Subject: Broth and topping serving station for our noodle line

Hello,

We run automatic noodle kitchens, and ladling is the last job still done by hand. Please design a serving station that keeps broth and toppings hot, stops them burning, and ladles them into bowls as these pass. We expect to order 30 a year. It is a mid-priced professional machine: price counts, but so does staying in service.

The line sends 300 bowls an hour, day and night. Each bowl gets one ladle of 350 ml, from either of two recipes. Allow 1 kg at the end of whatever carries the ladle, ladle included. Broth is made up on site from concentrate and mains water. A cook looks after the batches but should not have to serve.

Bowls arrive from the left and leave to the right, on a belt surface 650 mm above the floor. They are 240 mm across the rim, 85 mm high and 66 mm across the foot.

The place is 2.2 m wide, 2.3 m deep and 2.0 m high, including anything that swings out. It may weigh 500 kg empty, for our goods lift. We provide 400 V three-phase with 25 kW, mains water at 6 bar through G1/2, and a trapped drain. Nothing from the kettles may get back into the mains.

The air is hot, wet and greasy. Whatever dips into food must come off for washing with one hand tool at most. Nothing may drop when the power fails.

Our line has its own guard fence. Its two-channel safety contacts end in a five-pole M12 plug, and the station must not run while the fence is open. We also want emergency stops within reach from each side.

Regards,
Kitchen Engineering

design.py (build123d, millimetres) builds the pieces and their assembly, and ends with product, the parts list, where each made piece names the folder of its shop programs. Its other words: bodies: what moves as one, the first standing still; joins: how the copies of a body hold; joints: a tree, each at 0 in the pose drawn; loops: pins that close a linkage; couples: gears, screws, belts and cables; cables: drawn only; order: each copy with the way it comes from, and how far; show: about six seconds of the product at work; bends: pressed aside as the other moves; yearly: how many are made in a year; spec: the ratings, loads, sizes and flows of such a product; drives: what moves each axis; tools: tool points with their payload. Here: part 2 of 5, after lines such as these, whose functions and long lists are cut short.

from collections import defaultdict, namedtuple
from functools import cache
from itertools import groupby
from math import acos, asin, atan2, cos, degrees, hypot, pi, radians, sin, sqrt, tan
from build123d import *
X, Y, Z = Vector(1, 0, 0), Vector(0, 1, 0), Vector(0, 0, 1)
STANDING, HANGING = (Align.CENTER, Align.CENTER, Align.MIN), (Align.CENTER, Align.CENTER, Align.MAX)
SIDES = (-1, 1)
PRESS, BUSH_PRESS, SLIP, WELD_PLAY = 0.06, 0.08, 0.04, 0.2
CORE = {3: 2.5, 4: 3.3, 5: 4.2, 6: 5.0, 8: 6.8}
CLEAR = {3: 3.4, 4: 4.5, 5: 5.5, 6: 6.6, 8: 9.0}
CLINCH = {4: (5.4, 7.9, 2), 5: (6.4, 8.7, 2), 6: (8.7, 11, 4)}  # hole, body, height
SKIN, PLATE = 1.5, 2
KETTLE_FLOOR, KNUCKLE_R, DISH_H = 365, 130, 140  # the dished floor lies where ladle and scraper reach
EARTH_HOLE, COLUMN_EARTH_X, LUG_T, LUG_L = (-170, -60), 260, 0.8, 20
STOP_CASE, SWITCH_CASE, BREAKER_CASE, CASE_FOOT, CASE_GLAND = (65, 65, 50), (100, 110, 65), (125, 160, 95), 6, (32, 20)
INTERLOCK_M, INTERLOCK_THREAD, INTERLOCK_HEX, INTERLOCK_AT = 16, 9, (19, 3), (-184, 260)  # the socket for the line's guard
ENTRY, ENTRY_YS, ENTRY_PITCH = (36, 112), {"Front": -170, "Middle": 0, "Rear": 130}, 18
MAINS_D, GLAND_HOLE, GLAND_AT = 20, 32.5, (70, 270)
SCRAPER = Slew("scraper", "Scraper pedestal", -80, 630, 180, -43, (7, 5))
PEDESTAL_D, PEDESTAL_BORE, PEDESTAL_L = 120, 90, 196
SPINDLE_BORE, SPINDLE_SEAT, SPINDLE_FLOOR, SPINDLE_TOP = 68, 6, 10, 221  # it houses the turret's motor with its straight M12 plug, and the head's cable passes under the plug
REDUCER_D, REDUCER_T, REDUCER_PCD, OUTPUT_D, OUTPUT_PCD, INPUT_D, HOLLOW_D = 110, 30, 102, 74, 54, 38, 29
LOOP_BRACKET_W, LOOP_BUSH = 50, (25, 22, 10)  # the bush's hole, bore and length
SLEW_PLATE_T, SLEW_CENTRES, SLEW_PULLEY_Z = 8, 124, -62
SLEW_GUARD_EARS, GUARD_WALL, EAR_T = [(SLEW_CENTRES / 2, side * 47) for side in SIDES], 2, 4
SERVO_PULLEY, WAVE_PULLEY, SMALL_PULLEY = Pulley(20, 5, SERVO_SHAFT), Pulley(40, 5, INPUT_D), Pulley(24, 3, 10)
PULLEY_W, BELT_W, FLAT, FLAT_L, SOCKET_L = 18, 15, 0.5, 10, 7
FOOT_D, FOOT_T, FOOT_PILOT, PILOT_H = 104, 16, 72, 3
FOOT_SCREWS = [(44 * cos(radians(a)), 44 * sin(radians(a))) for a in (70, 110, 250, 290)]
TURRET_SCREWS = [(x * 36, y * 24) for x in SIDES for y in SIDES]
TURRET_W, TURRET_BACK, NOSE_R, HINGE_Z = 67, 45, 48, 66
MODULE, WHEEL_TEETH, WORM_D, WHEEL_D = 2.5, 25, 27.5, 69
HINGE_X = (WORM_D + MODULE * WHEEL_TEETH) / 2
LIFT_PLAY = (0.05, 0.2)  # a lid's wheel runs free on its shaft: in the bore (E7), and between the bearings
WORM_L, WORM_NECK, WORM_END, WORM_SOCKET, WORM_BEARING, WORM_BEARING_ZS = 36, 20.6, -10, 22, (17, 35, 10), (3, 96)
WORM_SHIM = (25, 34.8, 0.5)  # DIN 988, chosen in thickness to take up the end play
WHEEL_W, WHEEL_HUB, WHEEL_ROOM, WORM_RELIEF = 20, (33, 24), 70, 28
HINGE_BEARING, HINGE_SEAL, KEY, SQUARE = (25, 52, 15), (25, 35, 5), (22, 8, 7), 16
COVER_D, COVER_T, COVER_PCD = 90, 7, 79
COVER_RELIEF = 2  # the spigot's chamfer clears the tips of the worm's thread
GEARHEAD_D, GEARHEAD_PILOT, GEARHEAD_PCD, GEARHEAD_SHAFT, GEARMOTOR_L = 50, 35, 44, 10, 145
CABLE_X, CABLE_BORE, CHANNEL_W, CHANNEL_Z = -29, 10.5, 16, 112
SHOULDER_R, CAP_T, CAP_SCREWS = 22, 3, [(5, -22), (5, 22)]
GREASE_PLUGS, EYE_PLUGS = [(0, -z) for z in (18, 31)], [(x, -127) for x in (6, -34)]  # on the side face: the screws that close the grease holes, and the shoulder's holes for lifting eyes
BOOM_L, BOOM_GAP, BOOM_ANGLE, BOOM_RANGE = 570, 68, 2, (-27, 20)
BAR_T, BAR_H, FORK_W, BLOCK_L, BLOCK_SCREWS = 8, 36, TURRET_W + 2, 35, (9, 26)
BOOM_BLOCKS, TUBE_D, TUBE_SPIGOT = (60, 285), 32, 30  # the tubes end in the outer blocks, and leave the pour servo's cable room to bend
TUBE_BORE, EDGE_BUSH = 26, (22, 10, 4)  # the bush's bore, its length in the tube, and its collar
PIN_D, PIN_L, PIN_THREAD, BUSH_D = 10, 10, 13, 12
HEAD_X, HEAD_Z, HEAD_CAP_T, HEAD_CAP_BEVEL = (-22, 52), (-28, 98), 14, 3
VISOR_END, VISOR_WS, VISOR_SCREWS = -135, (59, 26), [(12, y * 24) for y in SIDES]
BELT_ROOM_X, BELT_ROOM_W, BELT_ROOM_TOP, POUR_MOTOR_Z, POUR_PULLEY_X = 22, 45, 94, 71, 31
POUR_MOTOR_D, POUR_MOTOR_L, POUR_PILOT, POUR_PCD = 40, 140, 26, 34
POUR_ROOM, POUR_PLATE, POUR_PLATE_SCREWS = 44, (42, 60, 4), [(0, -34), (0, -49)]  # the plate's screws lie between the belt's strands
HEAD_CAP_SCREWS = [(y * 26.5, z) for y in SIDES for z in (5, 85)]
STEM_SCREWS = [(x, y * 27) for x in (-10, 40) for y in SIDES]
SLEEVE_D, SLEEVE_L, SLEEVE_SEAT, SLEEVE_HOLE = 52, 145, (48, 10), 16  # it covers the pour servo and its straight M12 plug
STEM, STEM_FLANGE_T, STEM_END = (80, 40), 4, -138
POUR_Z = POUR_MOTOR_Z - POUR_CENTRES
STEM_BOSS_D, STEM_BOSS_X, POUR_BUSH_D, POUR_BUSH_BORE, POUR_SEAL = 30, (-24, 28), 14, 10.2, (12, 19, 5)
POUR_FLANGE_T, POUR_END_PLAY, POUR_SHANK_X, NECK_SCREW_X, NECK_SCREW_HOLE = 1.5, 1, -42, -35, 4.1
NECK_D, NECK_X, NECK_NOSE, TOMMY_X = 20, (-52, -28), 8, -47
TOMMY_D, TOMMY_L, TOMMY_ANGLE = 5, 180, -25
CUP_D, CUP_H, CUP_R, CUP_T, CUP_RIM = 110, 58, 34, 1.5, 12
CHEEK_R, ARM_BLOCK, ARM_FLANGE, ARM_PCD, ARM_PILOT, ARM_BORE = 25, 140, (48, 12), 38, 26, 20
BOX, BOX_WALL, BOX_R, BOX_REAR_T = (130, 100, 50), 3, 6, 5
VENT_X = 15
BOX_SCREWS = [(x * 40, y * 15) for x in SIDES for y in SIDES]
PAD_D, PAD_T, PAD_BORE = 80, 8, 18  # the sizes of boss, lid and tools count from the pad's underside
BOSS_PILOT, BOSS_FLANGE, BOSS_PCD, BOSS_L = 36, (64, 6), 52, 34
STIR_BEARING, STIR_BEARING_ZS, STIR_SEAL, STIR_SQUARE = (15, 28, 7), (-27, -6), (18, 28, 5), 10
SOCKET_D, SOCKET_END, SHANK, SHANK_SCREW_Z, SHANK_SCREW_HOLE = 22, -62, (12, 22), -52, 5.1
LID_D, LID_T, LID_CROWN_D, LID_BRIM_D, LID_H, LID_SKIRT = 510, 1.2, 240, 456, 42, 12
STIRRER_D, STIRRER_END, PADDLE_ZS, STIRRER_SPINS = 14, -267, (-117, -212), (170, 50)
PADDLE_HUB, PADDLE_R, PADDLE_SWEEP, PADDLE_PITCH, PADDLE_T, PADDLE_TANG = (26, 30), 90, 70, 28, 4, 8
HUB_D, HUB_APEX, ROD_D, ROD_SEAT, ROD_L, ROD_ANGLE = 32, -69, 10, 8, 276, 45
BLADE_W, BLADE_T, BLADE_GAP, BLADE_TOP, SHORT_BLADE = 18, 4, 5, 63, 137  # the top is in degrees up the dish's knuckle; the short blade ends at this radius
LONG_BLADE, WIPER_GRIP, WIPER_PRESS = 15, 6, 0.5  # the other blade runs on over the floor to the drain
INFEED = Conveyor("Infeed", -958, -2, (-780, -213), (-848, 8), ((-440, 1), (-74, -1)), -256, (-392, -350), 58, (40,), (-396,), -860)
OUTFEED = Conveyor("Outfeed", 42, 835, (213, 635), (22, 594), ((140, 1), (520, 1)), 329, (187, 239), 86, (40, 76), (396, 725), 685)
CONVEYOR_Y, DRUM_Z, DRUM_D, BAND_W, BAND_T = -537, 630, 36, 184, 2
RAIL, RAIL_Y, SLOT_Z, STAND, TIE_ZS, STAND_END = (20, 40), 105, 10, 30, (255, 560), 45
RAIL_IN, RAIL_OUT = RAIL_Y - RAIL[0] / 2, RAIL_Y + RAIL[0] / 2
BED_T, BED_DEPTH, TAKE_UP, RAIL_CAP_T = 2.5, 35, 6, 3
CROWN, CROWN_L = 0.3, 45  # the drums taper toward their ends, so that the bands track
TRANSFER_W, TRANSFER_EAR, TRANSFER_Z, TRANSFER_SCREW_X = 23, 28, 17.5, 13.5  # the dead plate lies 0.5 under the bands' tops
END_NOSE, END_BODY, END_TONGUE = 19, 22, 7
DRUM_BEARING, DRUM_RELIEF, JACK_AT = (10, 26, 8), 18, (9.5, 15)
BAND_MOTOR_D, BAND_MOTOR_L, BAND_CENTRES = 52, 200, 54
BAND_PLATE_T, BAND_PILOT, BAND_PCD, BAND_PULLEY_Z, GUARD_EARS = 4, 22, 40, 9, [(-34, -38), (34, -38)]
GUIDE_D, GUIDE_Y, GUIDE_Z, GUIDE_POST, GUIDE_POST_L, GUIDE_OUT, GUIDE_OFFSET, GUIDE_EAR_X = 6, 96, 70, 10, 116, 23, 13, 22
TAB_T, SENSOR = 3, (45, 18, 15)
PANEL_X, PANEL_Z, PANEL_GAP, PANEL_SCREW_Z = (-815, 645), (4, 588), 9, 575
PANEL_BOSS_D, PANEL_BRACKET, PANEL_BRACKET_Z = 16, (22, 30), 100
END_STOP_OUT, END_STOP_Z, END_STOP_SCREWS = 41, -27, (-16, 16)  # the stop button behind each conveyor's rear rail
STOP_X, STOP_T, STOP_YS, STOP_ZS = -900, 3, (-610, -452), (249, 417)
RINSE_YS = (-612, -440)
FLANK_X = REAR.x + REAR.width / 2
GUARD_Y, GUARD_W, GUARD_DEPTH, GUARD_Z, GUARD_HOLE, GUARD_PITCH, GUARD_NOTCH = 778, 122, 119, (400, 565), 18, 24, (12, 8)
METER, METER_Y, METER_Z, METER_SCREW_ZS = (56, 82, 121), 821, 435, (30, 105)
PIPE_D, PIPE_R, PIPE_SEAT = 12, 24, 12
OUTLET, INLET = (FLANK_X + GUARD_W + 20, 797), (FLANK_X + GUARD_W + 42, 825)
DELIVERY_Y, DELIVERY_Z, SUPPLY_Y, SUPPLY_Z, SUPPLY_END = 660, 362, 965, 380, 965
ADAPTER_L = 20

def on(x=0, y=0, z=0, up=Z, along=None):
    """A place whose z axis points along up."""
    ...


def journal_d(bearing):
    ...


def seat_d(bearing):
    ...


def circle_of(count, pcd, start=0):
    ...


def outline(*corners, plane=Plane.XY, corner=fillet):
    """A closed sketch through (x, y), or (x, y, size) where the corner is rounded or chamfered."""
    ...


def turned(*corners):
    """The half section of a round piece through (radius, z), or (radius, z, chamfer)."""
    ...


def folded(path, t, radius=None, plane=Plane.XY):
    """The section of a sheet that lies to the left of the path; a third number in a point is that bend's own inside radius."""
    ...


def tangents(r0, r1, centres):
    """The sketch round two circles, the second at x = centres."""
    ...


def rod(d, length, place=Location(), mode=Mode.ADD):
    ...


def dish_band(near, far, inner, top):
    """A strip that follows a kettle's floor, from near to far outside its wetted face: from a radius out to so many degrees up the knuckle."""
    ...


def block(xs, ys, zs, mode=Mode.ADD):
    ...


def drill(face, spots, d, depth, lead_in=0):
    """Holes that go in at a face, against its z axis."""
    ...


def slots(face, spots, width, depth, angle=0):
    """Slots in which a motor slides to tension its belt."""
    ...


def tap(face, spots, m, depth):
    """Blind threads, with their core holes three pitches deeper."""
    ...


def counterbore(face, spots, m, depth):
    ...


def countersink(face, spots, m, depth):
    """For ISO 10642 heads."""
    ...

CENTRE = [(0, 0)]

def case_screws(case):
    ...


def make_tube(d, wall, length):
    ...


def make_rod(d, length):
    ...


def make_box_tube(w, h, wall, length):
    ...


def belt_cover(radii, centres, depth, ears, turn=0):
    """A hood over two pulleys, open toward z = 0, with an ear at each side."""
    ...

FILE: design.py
@cache
def make_slew_guard():  # the arm's cables pass through its floor
    depth = 2 - SLEW_PULLEY_Z - REDUCER_T - SLEW_PLATE_T
    with BuildPart() as guard:
        add(belt_cover((36, 42), SLEW_CENTRES, depth, SLEW_GUARD_EARS))
        drill(on(z=depth + GUARD_WALL), CENTRE, HOLLOW_D, GUARD_WALL)
    return guard.part


# ---------------------------------------------------------------- Turret and worm stage
SHOULDER_TOP = HINGE_Z + BOOM_GAP + SHOULDER_R
PLUG_SIDE = on(y=TURRET_W / 2, up=Y)


def turret_side(shoulder):
    """The turret seen along its hinge; the shoulder is taller, for the upper link's pins."""
    def nose(a, r=NOSE_R, z=HINGE_Z):
        return HINGE_X + r * cos(a), z + r * sin(a)

    under, top = acos(NOSE_R / HINGE_Z) - pi / 2, SHOULDER_TOP if shoulder else HINGE_Z + NOSE_R
    over = pi / 2 - acos((NOSE_R - SHOULDER_R) / BOOM_GAP) if shoulder else pi / 2
    with BuildSketch() as side:
        with BuildLine():
            Polyline((HINGE_X, top), (-TURRET_BACK, top), (-TURRET_BACK, 0), (HINGE_X, 0), nose(under))
            ThreePointArc(nose(under), nose(0), nose(over))
            if shoulder:
                Line(nose(over), nose(over, SHOULDER_R, HINGE_Z + BOOM_GAP))
                RadiusArc(nose(over, SHOULDER_R, HINGE_Z + BOOM_GAP), (HINGE_X, top), -SHOULDER_R)
        make_face()
        fillet(side.vertices().sort_by_distance((-TURRET_BACK, top, 0))[0], 6)
    return Plane.XZ * side.sketch


def cable_channel():  # open toward the boom
    with BuildSketch(Plane.XY.offset(CHANNEL_Z)) as slot:
        with Locations((CABLE_X + HINGE_X + 15, 0)):
            SlotCenterToCenter(2 * (HINGE_X + 15), CHANNEL_W)
    return slot.sketch


@cache
def make_turret(shoulder=False):
    worm_room = WORM_BEARING_ZS[1] + WORM_BEARING[2]
    with BuildPart() as turret:
        extrude(turret_side(shoulder), TURRET_W / 2, both=True)
        for side in SIDES:
            face = on(HINGE_X, side * TURRET_W / 2, HINGE_Z, side * Y)
            drill(face, CENTRE, COVER_D, COVER_T, lead_in=0.5)
            drill(face * Pos(Z=-COVER_T), CENTRE, WHEEL_ROOM, TURRET_W, lead_in=0.5)
            tap(face * Pos(Z=-COVER_T), circle_of(4, COVER_PCD, 45), 4, 9)
            if shoulder:
                tap(Pos(Z=BOOM_GAP) * face, CENTRE, 8, PIN_THREAD + 2)
        drill(on(up=-Z), CENTRE, seat_d(WORM_BEARING), worm_room, lead_in=0.5)
        drill(on(up=-Z), CENTRE, WORM_RELIEF, worm_room + 2)
        drill(on(up=-Z), [(CABLE_X, 0)], CABLE_BORE, SHOULDER_TOP)
        tap(on(up=-Z), TURRET_SCREWS, 6, 13)
        drill(PLUG_SIDE, GREASE_PLUGS, 5, TURRET_W / 2)
        if shoulder:
            tap(PLUG_SIDE, EYE_PLUGS, 5, 10)
            extrude(cable_channel(), SHOULDER_TOP, dir=Z, mode=Mode.SUBTRACT)
            tap(on(z=SHOULDER_TOP), CAP_SCREWS, 4, 9)
    return turret.part


@cache
def make_shoulder_cap():
    with BuildPart() as cap:
        with BuildSketch():
            with Locations((CAP_SCREWS[0][0], 0)):
                RectangleRounded(2 * TURRET_BACK - 2, TURRET_W - 2, 5)
        extrude(amount=CAP_T)
        drill(on(z=CAP_T), CAP_SCREWS, CLEAR[4], CAP_T)
    return cap.part


@cache
def make_bearing_cover():
    seat = WHEEL_HUB[1] / 2 + HINGE_BEARING[2] - TURRET_W / 2
    end, spigot, flange = seat - HINGE_BEARING[2] + 0.5, (WHEEL_ROOM - SLIP) / 2, COVER_D / 2 - 0.2
    with BuildPart() as cover:
        revolve(turned((HINGE_SEAL[1] / 2, 0, 0.5), (flange, 0, 0.3), (flange, -COVER_T, 0.5), (spigot, -COVER_T), (spigot, end, COVER_RELIEF), (seat_d(HINGE_BEARING) / 2, end, 0.5),
                       (seat_d(HINGE_BEARING) / 2, seat), (22, seat), (22, seat + 1), (HINGE_SEAL[1] / 2, seat + 1)), Axis.Z)
        counterbore(on(), circle_of(4, COVER_PCD, 45), 4, COVER_T)
    return cover.part


@cache
def make_turret_foot():
    low, high, pilot, spigot = -FOOT_T - PILOT_H, WORM_BEARING_ZS[0] - WORM_SHIM[2], (FOOT_PILOT - SLIP) / 2, (seat_d(WORM_BEARING) - SLIP) / 2
    with BuildPart() as foot:
        revolve(turned((WORM_RELIEF / 2, high), (spigot, high, 0.5), (spigot, 0), (FOOT_D / 2, 0, 1), (FOOT_D / 2, -FOOT_T, 0.5), (pilot, -FOOT_T),
                       (pilot, low, 0.5), (GEARHEAD_PILOT / 2, low, 0.5), (GEARHEAD_PILOT / 2, low + 4), (WORM_RELIEF / 2, low + 4)), Axis.Z)
        counterbore(on(), circle_of(4, GEARHEAD_PCD, 45), 4, -low)
        counterbore(on(), FOOT_SCREWS, 5, FOOT_T)
        counterbore(on(z=-FOOT_T, up=-Z), TURRET_SCREWS, 6, FOOT_T)
        drill(on(), [(CABLE_X, 0)], CABLE_BORE, -low)
    return foot.part


KEYWAY, WHEEL_KEYWAY = (3, GEARHEAD_SHAFT / 2 + 1.4, 15), HINGE_BEARING[0] / 2 + 3.3  # the worm's: width, from the axis, length


@cache
def make_worm():  # worm and wheel are a matched set, drawn at their pitch faces
    journal, neck, r, low, high = journal_d(WORM_BEARING) / 2, WORM_NECK / 2, WORM_D / 2, WORM_BEARING_ZS[0] + WORM_BEARING[2], WORM_BEARING_ZS[1]
    with BuildPart() as worm:
        revolve(turned((0, WORM_END), (journal, WORM_END, 0.5), (journal, low), (neck, low), (neck, HINGE_Z - WORM_L / 2), (r, HINGE_Z - WORM_L / 2, 2),
                       (r, HINGE_Z + WORM_L / 2, 2), (neck, HINGE_Z + WORM_L / 2), (neck, high), (journal, high), (journal, high + WORM_BEARING[2], 0.5),
                       (0, high + WORM_BEARING[2])), Axis.Z)
        drill(on(z=WORM_END, up=-Z), CENTRE, GEARHEAD_SHAFT, WORM_SOCKET, lead_in=0.5)
        block((0, KEYWAY[1]), (-KEYWAY[0] / 2, KEYWAY[0] / 2), (WORM_END, WORM_END + KEYWAY[2]), Mode.SUBTRACT)
    return worm.part


@cache
def make_worm_wheel(lift=0):
    """Throated. A lid's wheel has a keyway that is wider by the lift: it raises the lid and lets it down, but can't press it shut."""
    bore_play, end_play = LIFT_PLAY if lift else (0, 0)
    bore, hub, tip, end = (HINGE_BEARING[0] + bore_play) / 2, WHEEL_HUB[0] / 2, WHEEL_D / 2, (WHEEL_HUB[1] - end_play) / 2
    with BuildPart() as wheel:
        revolve(turned((bore, -end, 0.5), (hub, -end), (hub, -WHEEL_W / 2), (tip, -WHEEL_W / 2), (tip, WHEEL_W / 2), (hub, WHEEL_W / 2), (hub, end), (bore, end, 0.5)), Axis.Z)
        Torus(HINGE_X, WORM_D / 2 + 0.1, mode=Mode.SUBTRACT)
        with Locations(*[Rot(Z=-turn) for turn in {0, lift}]):
            block((0, WHEEL_KEYWAY), (-KEY[1] / 2, KEY[1] / 2), (-WHEEL_W, WHEEL_W), Mode.SUBTRACT)
    return wheel.part


SHAFT_END, KEY_SEAT = FORK_W / 2 + BAR_T - 0.3, HINGE_BEARING[0] / 2 - 4


def key_outline():
    with BuildSketch(Plane.YZ.offset(KEY_SEAT)) as key:
        SlotOverall(*KEY[:2], rotation=90)
    return key.sketch


@cache
def make_hinge_shaft():
    r, corner = journal_d(HINGE_BEARING) / 2, 10.5
    with BuildPart() as shaft:
        revolve(turned((0, -SHAFT_END), (corner, -SHAFT_END, 0.5), (corner, -FORK_W / 2), (r, -FORK_W / 2, 0.5), (r, FORK_W / 2, 0.5), (corner, FORK_W / 2),
                       (corner, SHAFT_END, 0.5), (0, SHAFT_END)), Axis.Z)
        for side in SIDES:
            with BuildSketch(Plane(on(z=side * FORK_W / 2, up=side * Z))):
                Circle(r)
                Rectangle(SQUARE - SLIP, SQUARE - SLIP, mode=Mode.SUBTRACT)
            extrude(amount=BAR_T, mode=Mode.SUBTRACT)
            tap(on(z=side * SHAFT_END, up=side * Z), CENTRE, 8, 16)
        extrude(key_outline(), KEY[2], dir=X, mode=Mode.SUBTRACT)
    return shaft.part


# ---------------------------------------------------------------- Boom and ladle
def block_screws(*blocks):
    return [(x + u, 0) for x in blocks for u in BLOCK_SCREWS]


@cache
def make_boom_bar(driven):
    with BuildPart() as bar:
        with BuildSketch():
            with Locations((BOOM_L / 2, 0)):
                SlotCenterToCenter(BOOM_L, BAR_H)
            if driven:
                Rectangle(SQUARE, SQUARE, mode=Mode.SUBTRACT)
        extrude(amount=BAR_T)
        drill(on(z=BAR_T), [(BOOM_L, 0)] if driven else [(0, 0), (BOOM_L, 0)], BUSH_D, BAR_T)
        countersink(on(z=BAR_T), block_screws(*BOOM_BLOCKS), 5, BAR_T)
    return bar.part


@cache
def make_cross_block():
    with BuildPart() as cross:
        block((0, BLOCK_L), (-FORK_W / 2, FORK_W / 2), (-BAR_H / 2, BAR_H / 2))
        for x, up in ((0, -X), (BLOCK_L, X)):
            drill(on(x, up=up), CENTRE, TUBE_SPIGOT, BLOCK_L, lead_in=0.5)
        for side in SIDES:
            tap(on(y=side * FORK_W / 2, up=side * Y), block_screws(0), 5, 14)
    return cross.part


BOOM_TUBE_L = BOOM_BLOCKS[1] - BOOM_BLOCKS[0] + BLOCK_L


@cache
def make_boom_tube():
    r, spigot, bore = TUBE_D / 2, (TUBE_SPIGOT + PRESS) / 2, TUBE_BORE / 2
    with BuildPart() as tube:
        revolve(turned((bore, 0), (spigot, 0, 0.5), (spigot, BLOCK_L), (r, BLOCK_L), (r, BOOM_TUBE_L - BLOCK_L), (spigot, BOOM_TUBE_L - BLOCK_L),
                       (spigot, BOOM_TUBE_L, 0.5), (bore, BOOM_TUBE_L)), Axis.Z)
    return tube.part


SLEEVE_SCREW_X = HEAD_X[0] + SLEEVE_SEAT[1] / 2


def belt_room():
    """Seen from the head's outboard face; it is open below."""
    half, low = BELT_ROOM_W / 2, HEAD_Z[0] - 30
    return outline((-half, low, 11), (half, low, 11), (half, BELT_ROOM_TOP, 11), (-half, BELT_ROOM_TOP, 11), plane=Plane.YZ.offset(BELT_ROOM_X))


POUR_SEAT = on(BELT_ROOM_X, 0, POUR_MOTOR_Z, X)


@cache
def make_ladle_head():
    """About the lower tip pin, x outboard."""
    inboard = on(HEAD_X[0], 0, POUR_MOTOR_Z, -X)
    with BuildPart() as head:
        block(HEAD_X, (-TURRET_W / 2, TURRET_W / 2), HEAD_Z)
        fillet(head.edges().filter_by(Axis.X).group_by(Axis.Z)[-1], 4)
        extrude(belt_room(), HEAD_X[1], dir=X, mode=Mode.SUBTRACT)
        drill(inboard, CENTRE, POUR_ROOM, BELT_ROOM_X - HEAD_X[0])
        drill(inboard, CENTRE, *SLEEVE_SEAT, lead_in=0.5)
        tap(POUR_SEAT, POUR_PLATE_SCREWS, 4, 9)
        for side in SIDES:
            tap(on(y=side * TURRET_W / 2, up=side * Y), CENTRE, 8, PIN_THREAD + 2)
            drill(on(0, side * TURRET_W / 2, BOOM_GAP, side * Y), CENTRE, 8, PIN_THREAD + 2)
        tap(on(HEAD_X[1], up=X), HEAD_CAP_SCREWS, 4, 9)
        tap(on(z=HEAD_Z[0], up=-Z), STEM_SCREWS, 5, 10)
        tap(on(z=HEAD_Z[1]), VISOR_SCREWS, 4, 7)
        drill(on(SLEEVE_SCREW_X, TURRET_W / 2, POUR_MOTOR_Z, Y), CENTRE, 4, TURRET_W / 2)
    return head.part


@cache
def make_pour_plate():  # carries the pour servo, and slides to tension its belt
    w, length, t = POUR_PLATE
    with BuildPart() as plate:
        with BuildSketch():
            Circle(w / 2)
            add(outline((-w / 2, 0), (-w / 2, -length, 4), (w / 2, -length, 4), (w / 2, 0)))
        extrude(amount=t)
        drill(on(z=t), CENTRE, POUR_PILOT + 0.2, t)
        drill(on(z=t), circle_of(4, POUR_PCD, 45), CLEAR[3], t)
        slots(on(z=t), POUR_PLATE_SCREWS, CLEAR[4], t, 90)
    return plate.part


@cache
def make_head_visor():
    """Keeps drips off the motor sleeve."""
    wide, narrow = (w / 2 for w in VISOR_WS)
    with BuildPart() as visor:
        extrude(outline((HEAD_X[1], -wide), (HEAD_X[1], wide), (HEAD_X[0], wide), (VISOR_END, narrow, 5), (VISOR_END, -narrow, 5), (HEAD_X[0], -wide)), PLATE, dir=Z)
        drill(on(z=PLATE), VISOR_SCREWS, CLEAR[4], PLATE)
    return visor.part


@cache
def make_head_cap():
    with BuildPart() as cap:
        block((-TURRET_W / 2, TURRET_W / 2), HEAD_Z, (0, HEAD_CAP_T))
        fillet(cap.edges().filter_by(Axis.Z).group_by(Axis.Y)[-1], 4)
        chamfer(cap.edges().group_by(Axis.Z)[-1], HEAD_CAP_BEVEL)
        counterbore(on(z=HEAD_CAP_T), HEAD_CAP_SCREWS, 4, HEAD_CAP_T)
    return cap.part


@cache
def make_motor_sleeve():
    r, bore, spigot = SLEEVE_D / 2, POUR_ROOM / 2, (SLEEVE_SEAT[0] - SLIP) / 2
    with BuildPart() as sleeve:
        revolve(turned((bore, -SLEEVE_SEAT[1] + 0.5), (spigot, -SLEEVE_SEAT[1] + 0.5, 0.5), (spigot, 0), (r, 0), (r, SLEEVE_L, 4), (SLEEVE_HOLE / 2, SLEEVE_L, 1),
                       (SLEEVE_HOLE / 2, SLEEVE_L - 5), (bore, SLEEVE_L - 5)), Axis.Z)
    return sleeve.part


STEM_X, STEM_TOP, POUR_BUSH_X = HEAD_X[0] + STEM[0] / 2, HEAD_Z[0] - STEM_FLANGE_T, STEM_BOSS_X[0] + POUR_SEAL[2] + POUR_FLANGE_T


@cache
def make_stem():
    with BuildPart() as stem:
        add(make_box_tube(*STEM, PLATE, STEM_TOP - STEM_END))
        drill(on(-STEM[0] / 2, 0, POUR_Z - STEM_END, -X), CENTRE, STEM_BOSS_D + WELD_PLAY, PLATE)
    return stem.part


@cache
def make_stem_flange():
    with BuildPart() as flange:
        with BuildSketch():
            with Locations((STEM_X, 0)):
                RectangleRounded(STEM[0], TURRET_W, 3)
            with Locations((POUR_PULLEY_X + PULLEY_W / 2, 0)):
                RectangleRounded(PULLEY_W + 6, 32, 3, mode=Mode.SUBTRACT)
        extrude(amount=STEM_FLANGE_T)
        drill(on(z=STEM_FLANGE_T), STEM_SCREWS, CLEAR[5], STEM_FLANGE_T)
    return flange.part


@cache
def make_stem_floor():
    with BuildPart() as floor:
        with BuildSketch():
            RectangleRounded(*STEM, 2 * PLATE)
        extrude(amount=-PLATE)
    return floor.part


@cache
def make_stem_boss():
    (low, high), seal = STEM_BOSS_X, POUR_SEAL[1] / 2
    with BuildPart() as boss:
        revolve(turned((seal, low, 0.5), (STEM_BOSS_D / 2, low, 0.5), (STEM_BOSS_D / 2, high, 1), (POUR_BUSH_D / 2, high), (POUR_BUSH_D / 2, POUR_BUSH_X, 0.5),
                       (seal, POUR_BUSH_X)), Axis.Z)
    return boss.part


@cache
def make_pour_bush():  # its ends locate the shaft, between shoulder and pulley; bore and length have room for the press fit and the heat
    bore, r, flange, low, high = POUR_BUSH_BORE / 2, (POUR_BUSH_D + BUSH_PRESS) / 2, POUR_SEAL[1] / 2 - 0.5, POUR_BUSH_X - POUR_FLANGE_T, POUR_PULLEY_X - POUR_END_PLAY
    with BuildPart() as bush:
        revolve(turned((bore, low), (flange, low), (flange, POUR_BUSH_X), (r, POUR_BUSH_X), (r, high, 0.5), (bore, high)), Axis.Z)
    return bush.part


def screw_flat(d, z):
    """The flat on a shaft, for a screw's point or head."""
    with BuildSketch(Plane.YZ.offset(d / 2 - FLAT)) as flat:
        with Locations((0, z)):
            SlotCenterToCenter(d, FLAT_L)
    return flat.sketch


def flat_for_pulley(d, end):
    """Under a pulley whose upper face is at z = end."""
    return screw_flat(d, end - PULLEY_W / 2)


def set_screw_flat(d, end):
    extrude(flat_for_pulley(d, end), 2 * FLAT, dir=X, mode=Mode.SUBTRACT)


@cache
def make_pour_shaft():
    r, land, shoulder, high = SMALL_PULLEY.bore / 2, POUR_SEAL[0] / 2, POUR_BUSH_X - POUR_FLANGE_T - 0.2, POUR_PULLEY_X + PULLEY_W
    with BuildPart() as shaft:
        revolve(turned((0, POUR_SHANK_X), (land - SLIP / 2, POUR_SHANK_X, 0.5), (land - SLIP / 2, NECK_X[1]), (land, NECK_X[1] + 2), (land, shoulder, 0.3), (r, shoulder),
                       (r, high, 0.5), (0, high)), Axis.Z)
        set_screw_flat(2 * r, high)
        drill(on(land, 0, NECK_SCREW_X, X), CENTRE, 4, 2 * land)
    return shaft.part


@cache
def make_ladle_neck():
    low, high = NECK_X
    with BuildPart() as neck:
        revolve(turned((0, low - 2), (NECK_NOSE / 2, low - 2, 0.3), (NECK_NOSE / 2, low), (NECK_D / 2, low, 1), (NECK_D / 2, high, 0.5), (0, high)), Axis.Z)
        drill(on(z=high), CENTRE, POUR_SEAL[0], high - POUR_SHANK_X + 1, lead_in=0.5)
        drill(Rot(Z=TOMMY_ANGLE) * on(0, NECK_D / 2, TOMMY_X, Y), CENTRE, TOMMY_D + 0.1, NECK_D)
        extrude(screw_flat(NECK_D, NECK_SCREW_X), 2 * FLAT, dir=X, mode=Mode.SUBTRACT)
        drill(on(NECK_D / 2, 0, NECK_SCREW_X, X), CENTRE, NECK_SCREW_HOLE, NECK_D / 2)
    return neck.part


CUP_PATH = [(0, CUP_RIM - CUP_H), (CUP_D / 2, CUP_RIM - CUP_H, CUP_R), (CUP_D / 2, CUP_RIM)]


@cache
def make_ladle_cup():  # holds 400 ml
    with BuildPart() as cup:
        revolve(folded(CUP_PATH, CUP_T, plane=Plane.XZ), Axis.Z)
        drill(on(CUP_D / 2, up=X), CENTRE, NECK_NOSE + 0.1, 3 * CUP_T)
    return cup.part

# ---------------------------------------------------------------- Lid and scraper arms
@cache
def make_cheek():
    with BuildPart() as cheek:
        with BuildSketch():
            add(tangents(CHEEK_R, BAR_H / 2, ARM_BLOCK + BLOCK_L / 2 + 5))
            Rectangle(SQUARE, SQUARE, mode=Mode.SUBTRACT)
        extrude(amount=BAR_T)
        countersink(on(z=BAR_T), block_screws(ARM_BLOCK), 5, BAR_T)
    return cheek.part


@cache
def make_arm_tube(reach):
    face, r, spigot, flange = reach - BOX[0] / 2 - BOX_REAR_T - ARM_BLOCK, TUBE_D / 2, (TUBE_SPIGOT + PRESS) / 2, ARM_FLANGE[0] / 2
    with BuildPart() as tube:
        revolve(turned((ARM_BORE / 2, 0), (spigot, 0, 0.5), (spigot, BLOCK_L), (r, BLOCK_L), (r, face - ARM_FLANGE[1]), (flange, face - ARM_FLANGE[1], 1), (flange, face, 0.5),
                       (ARM_PILOT / 2, face), (ARM_PILOT / 2, face + 3, 0.5), (ARM_BORE / 2, face + 3)), Axis.Z)
        drill(on(z=face), circle_of(4, ARM_PCD, 45), 5, ARM_FLANGE[1])
    return tube.part


@cache
def make_head_box():
    with BuildPart() as box:
        with Locations(on(-BOX[0] / 2, 0, BOX[2] / 2, X)):
            add(make_box_tube(*BOX[1:], BOX_WALL, BOX[0]))
        drill(on(up=-Z), CENTRE, BOSS_PILOT + 0.1, BOX_WALL)
        drill(on(up=-Z), circle_of(4, BOSS_PCD, 45), CLEAR[5], BOX_WALL)
        drill(on(z=BOX[2]), [(VENT_X, 0)], 10, BOX_WALL)
    return box.part


@cache
def make_box_plate(rear):
    t = BOX_REAR_T if rear else PLATE
    with BuildPart() as plate:
        with BuildSketch():
            RectangleRounded(*BOX[1:], BOX_R)
        extrude(amount=t)
        drill(on(z=t), BOX_SCREWS, 4 if rear else CLEAR[4], t)
        if rear:
            drill(on(z=t), CENTRE, ARM_PILOT + 0.2, t)
            drill(on(z=t), circle_of(4, ARM_PCD, 45), CLEAR[5], t)
    return plate.part


def boss_pad(d, low):
    """Between a head box and its spindle's boss; it locates both."""
    spigot, seat = (BOSS_PILOT - SLIP) / 2, (BOSS_PILOT + 0.1) / 2
    with BuildPart() as pad:
        revolve(turned((seat, low, 0.5), (d / 2, low, 0.5), (d / 2, PAD_T, 0.5), (spigot, PAD_T), (spigot, PAD_T + 2.5, 0.5), (PAD_BORE / 2, PAD_T + 2.5), (PAD_BORE / 2, 3.5),
                       (seat, 3.5)), Axis.Z)
        drill(on(z=PAD_T), circle_of(4, BOSS_PCD, 45), CLEAR[5], PAD_T - low)
    return pad.part


@cache
def make_heat_pad():  # holds the head box and its motor off the hot lid and boss
    return boss_pad(PAD_D, 0)


@cache
def make_boss_shim():  # takes the place of pad and lid on the scraper's head
    return boss_pad(BOSS_FLANGE[0], -LID_T)


@cache
def make_spindle_boss():
    top, seat, under = STIR_BEARING_ZS[1] + STIR_BEARING[2], seat_d(STIR_BEARING) / 2, -LID_T - BOSS_FLANGE[1]
    with BuildPart() as boss:
        revolve(turned((seat, top, 0.5), (BOSS_PILOT / 2, top, 0.5), (BOSS_PILOT / 2, -LID_T), (BOSS_FLANGE[0] / 2, -LID_T, 0.3), (BOSS_FLANGE[0] / 2, under, 1), (20, under),
                       (20, -BOSS_L, 2), (seat, -BOSS_L, 0.5), (seat, STIR_BEARING_ZS[0] + STIR_BEARING[2]), (12, STIR_BEARING_ZS[0] + STIR_BEARING[2]),
                       (12, STIR_BEARING_ZS[1]), (seat, STIR_BEARING_ZS[1])), Axis.Z)
        drill(on(z=-LID_T), circle_of(4, BOSS_PCD, 45), CLEAR[5], BOSS_FLANGE[1])
    return boss.part


CLIP_Z, STIR_DRIVE = STIR_BEARING_ZS[1] + STIR_BEARING[2], (PAD_T + 5, PAD_T + 19)


@cache
def make_stirrer_spindle():
    r, land, (low, high) = journal_d(STIR_BEARING) / 2, STIR_SEAL[0] / 2, STIR_DRIVE
    with BuildPart() as spindle:
        revolve(turned((0, SOCKET_END), (SOCKET_D / 2, SOCKET_END, 1), (SOCKET_D / 2, -BOSS_L - 2, 0.5), (land, -BOSS_L - 2), (land, STIR_BEARING_ZS[0], 0.3), (r, STIR_BEARING_ZS[0]),
                       (r, CLIP_Z), (6, CLIP_Z), (6, CLIP_Z + 1.35), (r, CLIP_Z + 1.35), (r, low, 0.5), (6.5, low), (6.5, high, 0.5), (0, high)), Axis.Z)
        with BuildSketch(Plane.XY.offset(low)):
            Circle(r)
            Rectangle(STIR_SQUARE - SLIP, STIR_SQUARE - SLIP, mode=Mode.SUBTRACT)
        extrude(amount=high, mode=Mode.SUBTRACT)
        drill(on(z=SOCKET_END, up=-Z), CENTRE, SHANK[0], SHANK[1] + 1, lead_in=0.5)
        extrude(screw_flat(SOCKET_D, SHANK_SCREW_Z), 2 * FLAT, dir=X, mode=Mode.SUBTRACT)
        drill(on(SOCKET_D / 2, 0, SHANK_SCREW_Z, X), CENTRE, SHANK_SCREW_HOLE, SOCKET_D)
    return spindle.part


LID_PATH = [(LID_D / 2, -LID_H - LID_SKIRT), (LID_D / 2, -LID_H), (LID_BRIM_D / 2, -LID_H), (LID_CROWN_D / 2, 0), (BOSS_PILOT / 2 + 0.2, 0)]


@cache
def make_lid():
    with BuildPart() as lid:
        revolve(folded(LID_PATH, LID_T, 5, Plane.XZ), Axis.Z)
        drill(on(), circle_of(4, BOSS_PCD, 45), CLEAR[5], LID_T)
    return lid.part


def shank():
    r, top = (SHANK[0] - SLIP) / 2, SOCKET_END + SHANK[1]
    return (r, SOCKET_END), (r, top, 0.5), (0, top)


@cache
def make_stirrer_shaft():
    with BuildPart() as shaft:
        revolve(turned((0, STIRRER_END), (STIRRER_D / 2, STIRRER_END, 1), (STIRRER_D / 2, SOCKET_END), *shank()), Axis.Z)
        drill(on(SHANK[0] / 2, 0, SHANK_SCREW_Z, X), CENTRE, 5, SHANK[0])
    return shaft.part


@cache
def make_paddle_hub():
    r, h, bore = PADDLE_HUB[0] / 2, PADDLE_HUB[1] / 2, STIRRER_D / 2 + 0.05
    with BuildPart() as hub:
        revolve(turned((bore, -h, 0.5), (r, -h, 2), (r, h, 2), (bore, h, 0.5)), Axis.Z)
        drill(on(r, up=X), CENTRE, PADDLE_TANG, 2 * r)
    return hub.part


@cache
def make_paddle():
    root, tang, half = PADDLE_HUB[0] / 2, sqrt(PADDLE_TANG ** 2 - PADDLE_T ** 2) / 2 - 0.03, radians(PADDLE_SWEEP / 2)
    with BuildPart() as paddle:
        with BuildSketch():
            with BuildLine():
                rim = CenterArc((0, 0), PADDLE_R, -degrees(half), PADDLE_SWEEP)
                Polyline(rim @ 1, (root - 1.8, 10), (root, tang), (root - 5, tang), (root - 5, -tang), (root, -tang), (root - 1.8, -10), rim @ 0)
            make_face()
            fillet(vertices().group_by(Axis.X)[-1], 8)
        extrude(amount=PADDLE_T / 2, both=True)
    return paddle.part


def rod_axis(side):
    return Rot(Z=90 - 90 * side) * Pos(Z=HUB_APEX) * Rot(Y=180 - ROD_ANGLE)


HUB_CONE = 11  # the rods enter the cone at this radius


@cache
def make_scraper_hub():
    rim = HUB_APEX + HUB_D / 2 - 2 * HUB_CONE
    with BuildPart() as hub:
        revolve(turned((0, rim - 10), (HUB_D / 2 - 10, rim - 10), (HUB_D / 2, rim), (HUB_D / 2, SOCKET_END - 4, 1), (STIRRER_D / 2, SOCKET_END - 4), (STIRRER_D / 2, SOCKET_END), *shank()), Axis.Z)
        drill(on(SHANK[0] / 2, 0, SHANK_SCREW_Z, X), CENTRE, 5, SHANK[0])
        for side in SIDES:
            rod(ROD_D + 0.1, HUB_D, rod_axis(side) * Pos(Z=ROD_SEAT), Mode.SUBTRACT)
    return hub.part


SCRAPER_DROP = SCRAPER.top - PEDESTAL_L + SPINDLE_TOP + FOOT_T + HINGE_Z - BOX[2] / 2 - PAD_T - KETTLE_FLOOR  # from the pad to the kettle's floor


@cache
def make_scraper_blade(inner):
    """About the middle of the kettle's floor; the rod lies in its notch."""
    with BuildPart() as blade:
        extrude(dish_band(-BLADE_GAP - BLADE_W, -BLADE_GAP, inner, BLADE_TOP), BLADE_T / 2, both=True)
        with Locations(Pos(Z=SCRAPER_DROP) * rod_axis(1) * Pos(Z=ROD_SEAT)):
            Box(ROD_D + WELD_PLAY, ROD_D, ROD_L, align=STANDING, mode=Mode.SUBTRACT)
    return blade.part


@cache
def make_wiper(inner):  # its jaws grip the blade's edge; its lip presses on the dish
    with BuildPart() as wiper:
        extrude(dish_band(-BLADE_GAP - WIPER_GRIP, 1.5 - BLADE_GAP, inner, BLADE_TOP), BLADE_T / 2 + 1.5, both=True)
        extrude(dish_band(-BLADE_GAP, WIPER_PRESS, inner, BLADE_TOP), 1, both=True)
        extrude(dish_band(-BLADE_GAP - WIPER_GRIP, -BLADE_GAP, inner, BLADE_TOP), BLADE_T / 2 - 0.15, both=True, mode=Mode.SUBTRACT)
    return wiper.part


# ---------------------------------------------------------------- Conveyors
def t_slot(depth):
    """The 6 mm slot of the profiles, in a face along the x axis."""
    half = [(3.1, 0), (3.1, -1.8), (5.5, -1.8), (5.5, 2.6 - depth), (2.9, -depth)]
    return outline(*half[::-1], *[(-x, y) for x, y in half])


def rail_section():
    w, h = RAIL
    with BuildSketch() as section:
        RectangleRounded(w, h, 1.5)
        with Locations(*[Rot(Z=a) * p for a in (0, 180) for p in (Pos(0, h / 2), Pos(w / 2, SLOT_Z) * Rot(Z=-90), Pos(w / 2, -SLOT_Z) * Rot(Z=-90))]):
            add(t_slot(6), mode=Mode.SUBTRACT)
        with Locations((0, SLOT_Z), (0, -SLOT_Z)):
            Circle(CORE[5] / 2, mode=Mode.SUBTRACT)
        RectangleRounded(5, 11, 1, mode=Mode.SUBTRACT)
    return section.sketch


def stand_section():
    with BuildSketch() as section:
        RectangleRounded(STAND, STAND, 2)
        with Locations(*[Rot(Z=a) * Pos(0, STAND / 2) for a in range(0, 360, 90)]):
            add(t_slot(7), mode=Mode.SUBTRACT)
        with GridLocations(STAND - 10, STAND - 10, 2, 2):
            RectangleRounded(6, 6, 1, mode=Mode.SUBTRACT)
        Circle(CORE[5] / 2, mode=Mode.SUBTRACT)
    return section.sketch


def at_joint(c, driven):
    """The drums that face each other are fixed; each band is taken up at its outer end, where a key reaches the screws."""
    return driven == (c is INFEED)


def rail_ends(c):
    idle, drive = [END_BODY + (0 if at_joint(c, driven) else TAKE_UP + RAIL_CAP_T) for driven in (False, True)]
    return c.idle + idle, c.drive - drive


def bed_screws(c):
    start, end = rail_ends(c)
    return [(x, -SLOT_Z) for x in (start + 160, (start + end) / 2, end - 160)]


@cache
def make_rail(c):
    start, end = rail_ends(c)
    with BuildPart() as rail:
        extrude(Plane.YZ.offset(start) * rail_section(), end - start, dir=X)
        drill(on(y=-RAIL[0] / 2, up=-Y), bed_screws(c), CLEAR[5], RAIL[0])
        drill(on(z=RAIL[1] / 2), [(x, 0) for x in c.legs], CLEAR[5], RAIL[1])
    return rail.part


@cache
def make_bed(c):
    start, end = rail_ends(c)
    top, low = DRUM_D / 2, DRUM_D / 2 - BED_DEPTH
    with BuildPart() as bed:
        extrude(folded([(RAIL_IN, low), (RAIL_IN, top), (-RAIL_IN, top), (-RAIL_IN, low)], BED_T, plane=Plane.YZ.offset(start)), end - start, dir=X)
        drill(on(y=-RAIL_IN, up=-Y), bed_screws(c), CLINCH[5][0], 2 * RAIL_IN)
    return bed.part


END_T = RAIL[0] + END_TONGUE
DRUM_END = RAIL_IN + END_T + BAND_PULLEY_Z + PULLEY_W


@cache
def make_drum(driven):
    r, journal, face, short = DRUM_D / 2, journal_d(DRUM_BEARING) / 2, RAIL_IN - 1, RAIL_IN + DRUM_BEARING[2]
    end = DRUM_END if driven else short
    with BuildPart() as drum:
        revolve(turned((0, -short), (journal, -short, 0.5), (journal, -RAIL_IN), (journal + 1.5, -RAIL_IN), (journal + 1.5, -face), (r - CROWN, -face, 1),
                       (r, CROWN_L - face), (r, face - CROWN_L), (r - CROWN, face, 1), (journal + 1.5, face), (journal + 1.5, RAIL_IN), (journal, RAIL_IN),
                       (journal, end, 0.5), (0, end)), Axis.Z)
        if driven:
            set_screw_flat(DRUM_BEARING[0], end)
    return drum.part


def end_screws(c):
    return [(x, side * SLOT_Z) for x in c.screws for side in SIDES]


@cache
def make_end_block(c, driven):
    """About the drum's axis, x toward the rail, z outward from the rail's inner face. At the joint its nose is stepped for the transfer plate."""
    h, joint = RAIL[1] / 2, at_joint(c, driven)
    half = [(c.block_l, h, 2), *([(0, h), (-6, TRANSFER_Z, 7), (-END_NOSE, TRANSFER_Z, 2)] if joint else [(-END_NOSE, h, 8)])]
    with BuildPart() as end:
        extrude(outline(*half, *[(x, -y, *r) for x, y, *r in half[::-1]]), END_T, dir=Z)
        block((END_BODY, c.block_l), (-h, h), (0, RAIL[0]), Mode.SUBTRACT)
        drill(on(up=-Z), CENTRE, seat_d(DRUM_BEARING), DRUM_BEARING[2], lead_in=0.5)
        drill(on(up=-Z), CENTRE, DRUM_RELIEF, DRUM_BEARING[2] + 1)
        drill(on(z=END_T), end_screws(c), CLEAR[5], END_TONGUE)
        if driven:
            drill(on(up=-Z), CENTRE, DRUM_BEARING[0] + 2, END_T)
        if joint:
            for side in SIDES:
                tap(on(-TRANSFER_SCREW_X, side * TRANSFER_Z, JACK_AT[1], side * Y), CENTRE, 4, 8)
        else:  # for the take-up screw
            drill(on(-END_NOSE, *JACK_AT, -X), CENTRE, CLEAR[5], END_NOSE + END_BODY - 14)
            drill(on(END_BODY, *JACK_AT, X), CENTRE, 5, 14)
    return end.part


def transfer_screws():
    return [(x * ((OUTFEED.idle - INFEED.drive) / 2 - TRANSFER_SCREW_X), y * (RAIL_IN + JACK_AT[1])) for x in SIDES for y in SIDES]


@cache
def make_transfer_plate():
    """Carries a bowl's foot level from band to band, and ties the two conveyors together."""
    quarter = [(TRANSFER_W / 2, RAIL_IN), (TRANSFER_EAR / 2, RAIL_IN + 3), (TRANSFER_EAR / 2, RAIL_IN + END_T, 2)]
    half = [(x, -y, *r) for x, y, *r in quarter[::-1]] + quarter
    with BuildPart() as plate:
        extrude(outline(*half, *[(-x, *rest) for x, *rest in half[::-1]]), PLATE, dir=Z)
        drill(on(z=PLATE), transfer_screws(), CLEAR[4], PLATE)
    return plate.part


END_STOP = on(0, END_STOP_OUT, END_STOP_Z + TAB_T)


@cache
def make_stop_bracket():  # on the rail's outer face, y outward
    with BuildPart() as bracket:
        extrude(folded([(0, 0), (0, END_STOP_Z), (END_STOP_OUT + STOP_CASE[1] / 2, END_STOP_Z)], TAB_T, plane=Plane.YZ), STOP_CASE[0] / 2, both=True)
        drill(on(y=TAB_T, up=Y), [(x, SLOT_Z) for x in END_STOP_SCREWS], CLEAR[5], TAB_T)
        drill(END_STOP, case_screws(STOP_CASE), 4, TAB_T)
        drill(END_STOP, CENTRE, 12, TAB_T)
    return bracket.part


@cache
def make_belt_motor_plate():
    h, low, wide = RAIL[1] / 2, -BAND_CENTRES - 30, GUARD_EARS[1][0] + 7
    with BuildPart() as plate:
        extrude(outline((-END_NOSE, h, 6), (-wide, -h, 6), (-wide, low, 20), (wide, low, 20), (wide, -h, 4), (INFEED.block_l, -h, 2), (INFEED.block_l, h, 2)), BAND_PLATE_T, dir=Z)
        face = on(z=BAND_PLATE_T)
        drill(face, CENTRE, DRUM_BEARING[0] + 2, BAND_PLATE_T)
        drill(face, end_screws(INFEED), CLEAR[5], BAND_PLATE_T)
        drill(face, GUARD_EARS, 4, BAND_PLATE_T)
        slots(face * Pos(Y=-BAND_CENTRES), CENTRE, BAND_PILOT + 0.2, BAND_PLATE_T, 90)
        slots(face * Pos(Y=-BAND_CENTRES), circle_of(4, BAND_PCD, 45), CLEAR[4], BAND_PLATE_T, 90)
    return plate.part


@cache
def make_belt_guard():
    return belt_cover((16, 25), BAND_CENTRES, BAND_PULLEY_Z - BAND_PLATE_T + PULLEY_W + 1.5, GUARD_EARS, turn=-90)


STAND_TOP, TIE_L = DRUM_Z - RAIL[1] / 2, 2 * RAIL_Y - STAND


@cache
def make_stand_leg():
    with BuildPart() as leg:
        extrude(Plane.XY.offset(STAND_END) * stand_section(), STAND_TOP - STAND_END, dir=Z)
        drill(on(z=STAND_TOP), CENTRE, 5, 18)
        tap(on(z=STAND_END, up=-Z), CENTRE, 8, 24)
        drill(on(y=-STAND / 2, up=-Y), [(0, z) for z in TIE_ZS], CLEAR[5], STAND)
    return leg.part


@cache
def make_stand_tie():
    with BuildPart() as tie:
        extrude(stand_section(), TIE_L / 2, both=True)
        for side in SIDES:
            drill(on(z=side * TIE_L / 2, up=side * Z), CENTRE, 5, 18)
    return tie.part


PANEL_Y = CONVEYOR_Y - RAIL_Y - STAND / 2 - PANEL_GAP - SKIN


PANEL_LEGS = INFEED.legs[0], OUTFEED.legs[1]


def panel_bracket(x):
    """The place on the inner side of an outer leg, where a bracket holds the panel's foot."""
    inward = 1 if x < 0 else -1
    return on(x + inward * STAND / 2, CONVEYOR_Y - RAIL_Y, PANEL_BRACKET_Z, inward * X)


def make_panel_boss():
    return make_tube(PANEL_BOSS_D, 4, PANEL_GAP)


@cache
def make_panel_bracket():
    foot, width = PANEL_BRACKET
    with BuildPart() as bracket:
        extrude(folded([(-STAND / 2 - PANEL_GAP, foot), (-STAND / 2 - PANEL_GAP, 0), (10, 0)], PLATE, plane=Plane.XZ), width / 2, both=True)
        drill(on(z=PLATE), CENTRE, CLEAR[5], PLATE)
    return bracket.part


@cache
def make_front_panel():
    low, high = PANEL_Z
    with BuildPart() as panel:
        extrude(folded([(SKIN + PANEL_GAP, high), (0, high), (0, low), (SKIN + PANEL_GAP, low)], SKIN, plane=Plane.YZ.offset(PANEL_X[0])), PANEL_X[1] - PANEL_X[0], dir=X)
        drill(on(up=-Y), [(x, PANEL_SCREW_Z) for x in PANEL_LEGS], CLEAR[5], SKIN)
    return panel.part


def stop_plate_screws():
    return [(CONVEYOR_Y + RAIL_Y, z) for z in (STOP_ZS[0] + 40, STOP_ZS[1] - 20)]


@cache
def make_stop_plate():
    """Stands off the left rear leg of the infeed; it carries the rinse line's stop valve."""
    leg = INFEED.legs[0] - STAND / 2
    with BuildPart() as plate:
        extrude(folded([(STOP_X, STOP_YS[0]), (STOP_X, STOP_YS[1]), (leg, STOP_YS[1]), (leg, CONVEYOR_Y + RAIL_Y + STAND / 2)], STOP_T, plane=Plane.XY.offset(STOP_ZS[0])),
                STOP_ZS[1] - STOP_ZS[0], dir=Z)
        drill(on(leg, up=X), stop_plate_screws(), CLEAR[5], STOP_T)
    return plate.part


def make_rinse_pipe():
    return make_tube(PIPE_D, 1, RINSE_YS[1] - RINSE_YS[0] + 2 * PIPE_SEAT)


@cache
def make_guide_base():
    """On the rail's outer face, y outward."""
    r, h = GUIDE_POST / 2 + 6, 10
    with BuildPart() as base:
        extrude(outline((-r, 0), (GUIDE_EAR_X + 9, 0), (GUIDE_EAR_X + 9, END_TONGUE, 2), (r, END_TONGUE, 5), (r, GUIDE_OUT + r, 3), (-r, GUIDE_OUT + r, 3)), h, both=True)
        drill(on(z=h), [(0, GUIDE_OUT)], GUIDE_POST + 0.1, 2 * h)
        drill(on(y=END_TONGUE, up=Y), [(GUIDE_EAR_X, 0)], CLEAR[5], END_TONGUE)
        drill(on(y=GUIDE_OUT + r, up=Y), CENTRE, 5, r)
    return base.part


@cache
def make_cross_clamp():
    r, h = GUIDE_POST / 2 + 6, 10
    with BuildPart() as clamp:
        block((-r, GUIDE_OFFSET + r), (-h, h), (-h, h))
        drill(on(z=h), CENTRE, GUIDE_POST + 0.1, 2 * h)
        drill(on(GUIDE_OFFSET, h, up=Y), CENTRE, GUIDE_POST + 0.1, 2 * h)
        drill(on(-r, up=-X), CENTRE, 5, r)
        drill(on(GUIDE_OFFSET + r, up=X), CENTRE, 5, r)
    return clamp.part


def make_guide_rod(c):
    return make_rod(GUIDE_D, c.guide[1] - c.guide[0])


@cache
def make_guide_arm():
    """From the guide rod's axis. It is welded to the rod's back, so that a bowl meets only the rod."""
    with BuildPart() as arm:
        rod(GUIDE_POST, RAIL_OUT + GUIDE_OUT - GUIDE_Y + 14, Pos(Z=GUIDE_D / 2))
    return arm.part


@cache
def make_bowl_flag():
    """Marks where a bowl stops; it stands on the front rail's top slot."""
    with BuildPart() as flag:
        extrude(folded([(-9, 0), (12, 0), (12, 40)], TAB_T, 4, Plane.YZ), 14, both=True)
        extrude(outline((-15, 17), (8, 41), (-15, 41), plane=Plane.XZ), 20, both=True, mode=Mode.SUBTRACT)
        drill(on(z=TAB_T), CENTRE, CLEAR[5], TAB_T)
    return flag.part


# ---------------------------------------------------------------- Water inlet
def meter_screws():
    return [(METER_Y, METER_Z + z) for z in METER_SCREW_ZS]


@cache
def make_inlet_guard():
    with BuildPart() as guard:
        extrude(folded([(0, GUARD_Y + 30), (0, GUARD_Y), (GUARD_W, GUARD_Y), (GUARD_W, GUARD_Y + GUARD_DEPTH)], PLATE, plane=Plane.XY.offset(GUARD_Z[0])), GUARD_Z[1] - GUARD_Z[0], dir=Z)
        with BuildSketch(Plane.XZ.offset(-GUARD_Y)):
            with Locations((GUARD_W / 2 + 4, sum(GUARD_Z) / 2)), GridLocations(GUARD_PITCH, GUARD_PITCH, 3, 6):
                Circle(GUARD_HOLE / 2)
        extrude(amount=-PLATE, mode=Mode.SUBTRACT)
        drill(on(GUARD_W, up=X), meter_screws(), CLINCH[5][0], PLATE)
        for z in GUARD_Z:
            block((0, GUARD_NOTCH[0]), (GUARD_Y, GUARD_Y + GUARD_DEPTH), (z - GUARD_NOTCH[1], z + GUARD_NOTCH[1]), Mode.SUBTRACT)
    return guard.part


DELIVERY_PIPE = ((*OUTLET, METER_Z + PIPE_SEAT), (*OUTLET, DELIVERY_Z), (OUTLET[0], DELIVERY_Y, DELIVERY_Z), (FLANK_X - SKIN + ADAPTER_L - PIPE_SEAT, DELIVERY_Y, DELIVERY_Z))
SUPPLY_PIPE = ((*INLET, METER_Z + PIPE_SEAT), (*INLET, SUPPLY_Z), (INLET[0], SUPPLY_Y, SUPPLY_Z), (SUPPLY_END, SUPPLY_Y, SUPPLY_Z))


@cache
def make_pipe(corners, d=PIPE_D, wall=1, r=PIPE_R):
    with BuildPart() as pipe:
        with BuildLine() as path:
            FilletPolyline(*corners, radius=r)
        with BuildSketch(Plane(corners[0])):
            Circle(d / 2)
            Circle(d / 2 - wall, mode=Mode.SUBTRACT)
        sweep(path=path.line)
    return pipe.part


# ---------------------------------------------------------------- Bought parts, to their catalogue sizes
def hexagon(across_flats, z, height, mode=Mode.ADD):
    with BuildSketch(Plane.XY.offset(z)) as sketch:
        RegularPolygon(across_flats / 2, 6, major_radius=False)
    extrude(sketch.sketch, height, dir=Z, mode=mode)


@cache
def make_screw(kind, m, length):
    cap_d, button_d, key = {3: (5.5, 5.7, 2.5), 4: (7, 7.6, 3), 5: (8.5, 9.5, 4), 6: (10, 10.5, 5), 8: (13, 14, 6)}[m]
    head, top = {"cap": ([(m / 2, 0), (cap_d / 2, 0), (cap_d / 2, m, 0.1 * m)], m),
                 "button": ([(m / 2, 0), (button_d / 2, 0), (button_d / 2, 0.1 * m), (0.8 * m, 0.32 * m), (0.42 * m, 0.55 * m)], 0.55 * m),
                 "countersunk": ([(m / 2, -0.62 * m), (1.12 * m, 0)], 0),
                 "set": ([(m / 2, 0)], 0)}[kind]
    with BuildPart() as screw:
        revolve(turned((0, -length), (m / 2, -length, min(0.12 * m, 0.6)), *head, (0, top)), Axis.Z)
        hexagon(key if kind == "cap" else m / 2 if kind == "set" else 0.62 * m, top - 0.4 * m, m, Mode.SUBTRACT)
    return screw.part


@cache
def make_ring(bore, d, width):
    """Washers, spacers and lip seals."""
    return make_tube(d, (d - bore) / 2, width)


@cache
def make_thumb_screw():  # DIN 464, M4 x 12
    with BuildPart() as screw:
        revolve(turned((0, -12), (2, -12, 0.5), (2, 0), (4, 0), (4, 6), (8, 6, 0.3), (8, 9.5, 0.3), (0, 9.5)), Axis.Z)
    return screw.part


@cache
def make_bearing_ring(size, inner):  # two plain rings, without balls or seals
    bore, d, width = size
    split = bore + 0.32 * (d - bore)
    return make_ring(bore, split, width) if inner else make_ring(split + 0.6, d, width)


@cache
def make_clinch_nut(m):
    hole, d, height = CLINCH[m]
    with BuildPart() as nut:
        revolve(turned((m / 2, -0.9), (hole / 2, -0.9), (hole / 2, 0), (d / 2, 0), (d / 2, height), (m / 2, height)), Axis.Z)
    return nut.part


@cache
def make_grommet(size, sheet):
    """For a sheet whose near face is at z = 0."""
    hole, bore, lip = size[0] / 2, size[1] / 2, 1.5
    with BuildPart() as grommet:
        revolve(turned((bore, -lip), (hole + lip, -lip, 0.5), (hole + lip, 0), (hole, 0), (hole, sheet), (hole + lip, sheet), (hole + lip, sheet + lip, 0.5), (bore, sheet + lip)), Axis.Z)
    return grommet.part


@cache
def make_oblong_grommet(size, sheet, holes=()):
    """For a cut-out in a sheet whose near face is at z = 0; holes: place and diameter."""
    lip = 1.5
    with BuildPart() as grommet:
        for grow, low, high in ((lip, -lip, 0), (0, 0, sheet), (lip, sheet, sheet + lip)):
            with BuildSketch(Plane.XY.offset(low)):
                RectangleRounded(size[0] + 2 * grow, size[1] + 2 * grow, 2 + grow)
            extrude(amount=high - low)
        for spot, d in holes:
            drill(on(z=sheet + lip), [spot], d, sheet + 2 * lip)
    return grommet.part


def entry_way(k):
    """The places of an entry plate's membranes, in two rows."""
    return SIDES[k % 2] * ENTRY_PITCH / 2, (k // 2 - 2.5) * ENTRY_PITCH


def make_entry_plate(name):  # pierced where a cable passes; each membrane grips and seals its cable
    return make_oblong_grommet(ENTRY, PLATE, tuple((entry_way(k), d) for k, d in entry_ways[name].items()))


@cache
def make_cable_seal(hole, bore):
    """Pushed into a bore whose mouth is at z = 0."""
    with BuildPart() as seal:
        revolve(turned((bore / 2, -5), (hole / 2, -5, 0.5), (hole / 2, 0), (hole / 2 + 2, 0), (hole / 2 + 2, 2, 1), (bore / 2, 2)), Axis.Z)
    return seal.part


@cache
def make_edge_bush():
    """Pressed into a tube whose mouth is at z = 0; a cable slides over its rounded collar."""
    bore, length, collar = EDGE_BUSH
    seat = (TUBE_BORE + BUSH_PRESS) / 2
    with BuildPart() as bush:
        revolve(turned((bore / 2, -length), (seat, -length, 0.5), (seat, 0), (TUBE_SPIGOT / 2, 0), (TUBE_SPIGOT / 2, collar), (bore / 2, collar)), Axis.Z)
        fillet(bush.edges().group_by(Axis.Z)[-1].sort_by(SortBy.LENGTH)[0], collar - 0.5)
    return bush.part


@cache
def make_loop_bush():  # its locking fingers are drawn as one ring
    """Snaps into a sheet whose near face is at z = 0; cables turn and slide in its bore."""
    r, bore, length, barb, head = LOOP_BUSH[0] / 2, LOOP_BUSH[1] / 2, LOOP_BUSH[2], 0.4, 2
    with BuildPart() as bush:
        revolve(outline((bore, -length, 1), (r, -length), (r + barb, -PLATE), (r, -PLATE), (r, 0), (r + head, 0), (r + head, head), (bore, head, 1.5), plane=Plane.XZ), Axis.Z)
    return bush.part


@cache
def make_gland(leads=(MAINS_D,), ys=(0,)):
    with BuildPart() as gland:
        hexagon(36, 0, 6)
        revolve(turned((0, -10), (16, -10, 1), (16, 6), (18, 6), (18, 30, 5), (0, 30)), Axis.Z)
        for d, y in zip(leads, ys):
            drill(on(z=30), [(0, y)], d, 40)
    return gland.part


@cache
def make_gland_nut():
    with BuildPart() as nut:
        hexagon(41, 0, 7)
        drill(on(z=7), CENTRE, 32, 7)
    return nut.part


@cache
def make_interlock_socket():  # M12, IEC 61076-2-101
    with BuildPart() as body:
        hexagon(INTERLOCK_HEX[0], 0, INTERLOCK_HEX[1])
        rod(INTERLOCK_M, INTERLOCK_THREAD, on(up=-Z))
        socket(on(z=INTERLOCK_HEX[1]))
    return body.part


@cache
def make_interlock_nut():
    flats, height = INTERLOCK_HEX
    with BuildPart() as nut:
        hexagon(flats, 0, height)
        drill(on(z=height), CENTRE, INTERLOCK_M, height)
    return nut.part


@cache
def make_earth_lug():
    with BuildPart() as lug:
        extrude(tangents(5.5, 2.5, LUG_L - 8), LUG_T, dir=Z)
        rod(6, 9, on(LUG_L - 9, 0, 3.2, X))
        drill(on(z=LUG_T), CENTRE, 6.5, LUG_T)
    return lug.part


@cache
def make_spacer(m, length, stud):
    """Hexagon spacer, tapped at z = 0, with a stud at its far end."""
    with BuildPart() as spacer:
        hexagon(1.5 * m + 1, 0, length)
        rod(m, stud, Pos(Z=length))
        drill(on(up=-Z), CENTRE, m, 2.5 * m)
    return spacer.part


@cache
def make_nut():  # ISO 4032, M6
    with BuildPart() as nut:
        hexagon(10, 0, 5.2)
        drill(on(z=5.2), CENTRE, 6, 5.2)
    return nut.part


@cache
def make_rail_cap():
    with BuildPart() as cap:
        with BuildSketch():
            RectangleRounded(*RAIL, 1.5)
        extrude(amount=RAIL_CAP_T)
        for side in SIDES:
            rod(CORE[5] - 0.3, 6, on(0, side * SLOT_Z, 0, -Z))
    return cap.part


@cache
def make_shoulder_screw():  # ISO 7379
    with BuildPart() as screw:
        revolve(turned((0, -PIN_THREAD), (4, -PIN_THREAD, 0.6), (4, 0), (PIN_D / 2, 0), (PIN_D / 2, PIN_L), (8, PIN_L), (8, PIN_L + 7, 0.8), (0, PIN_L + 7)), Axis.Z)
        hexagon(5, PIN_L + 3, 4, Mode.SUBTRACT)
    return screw.part
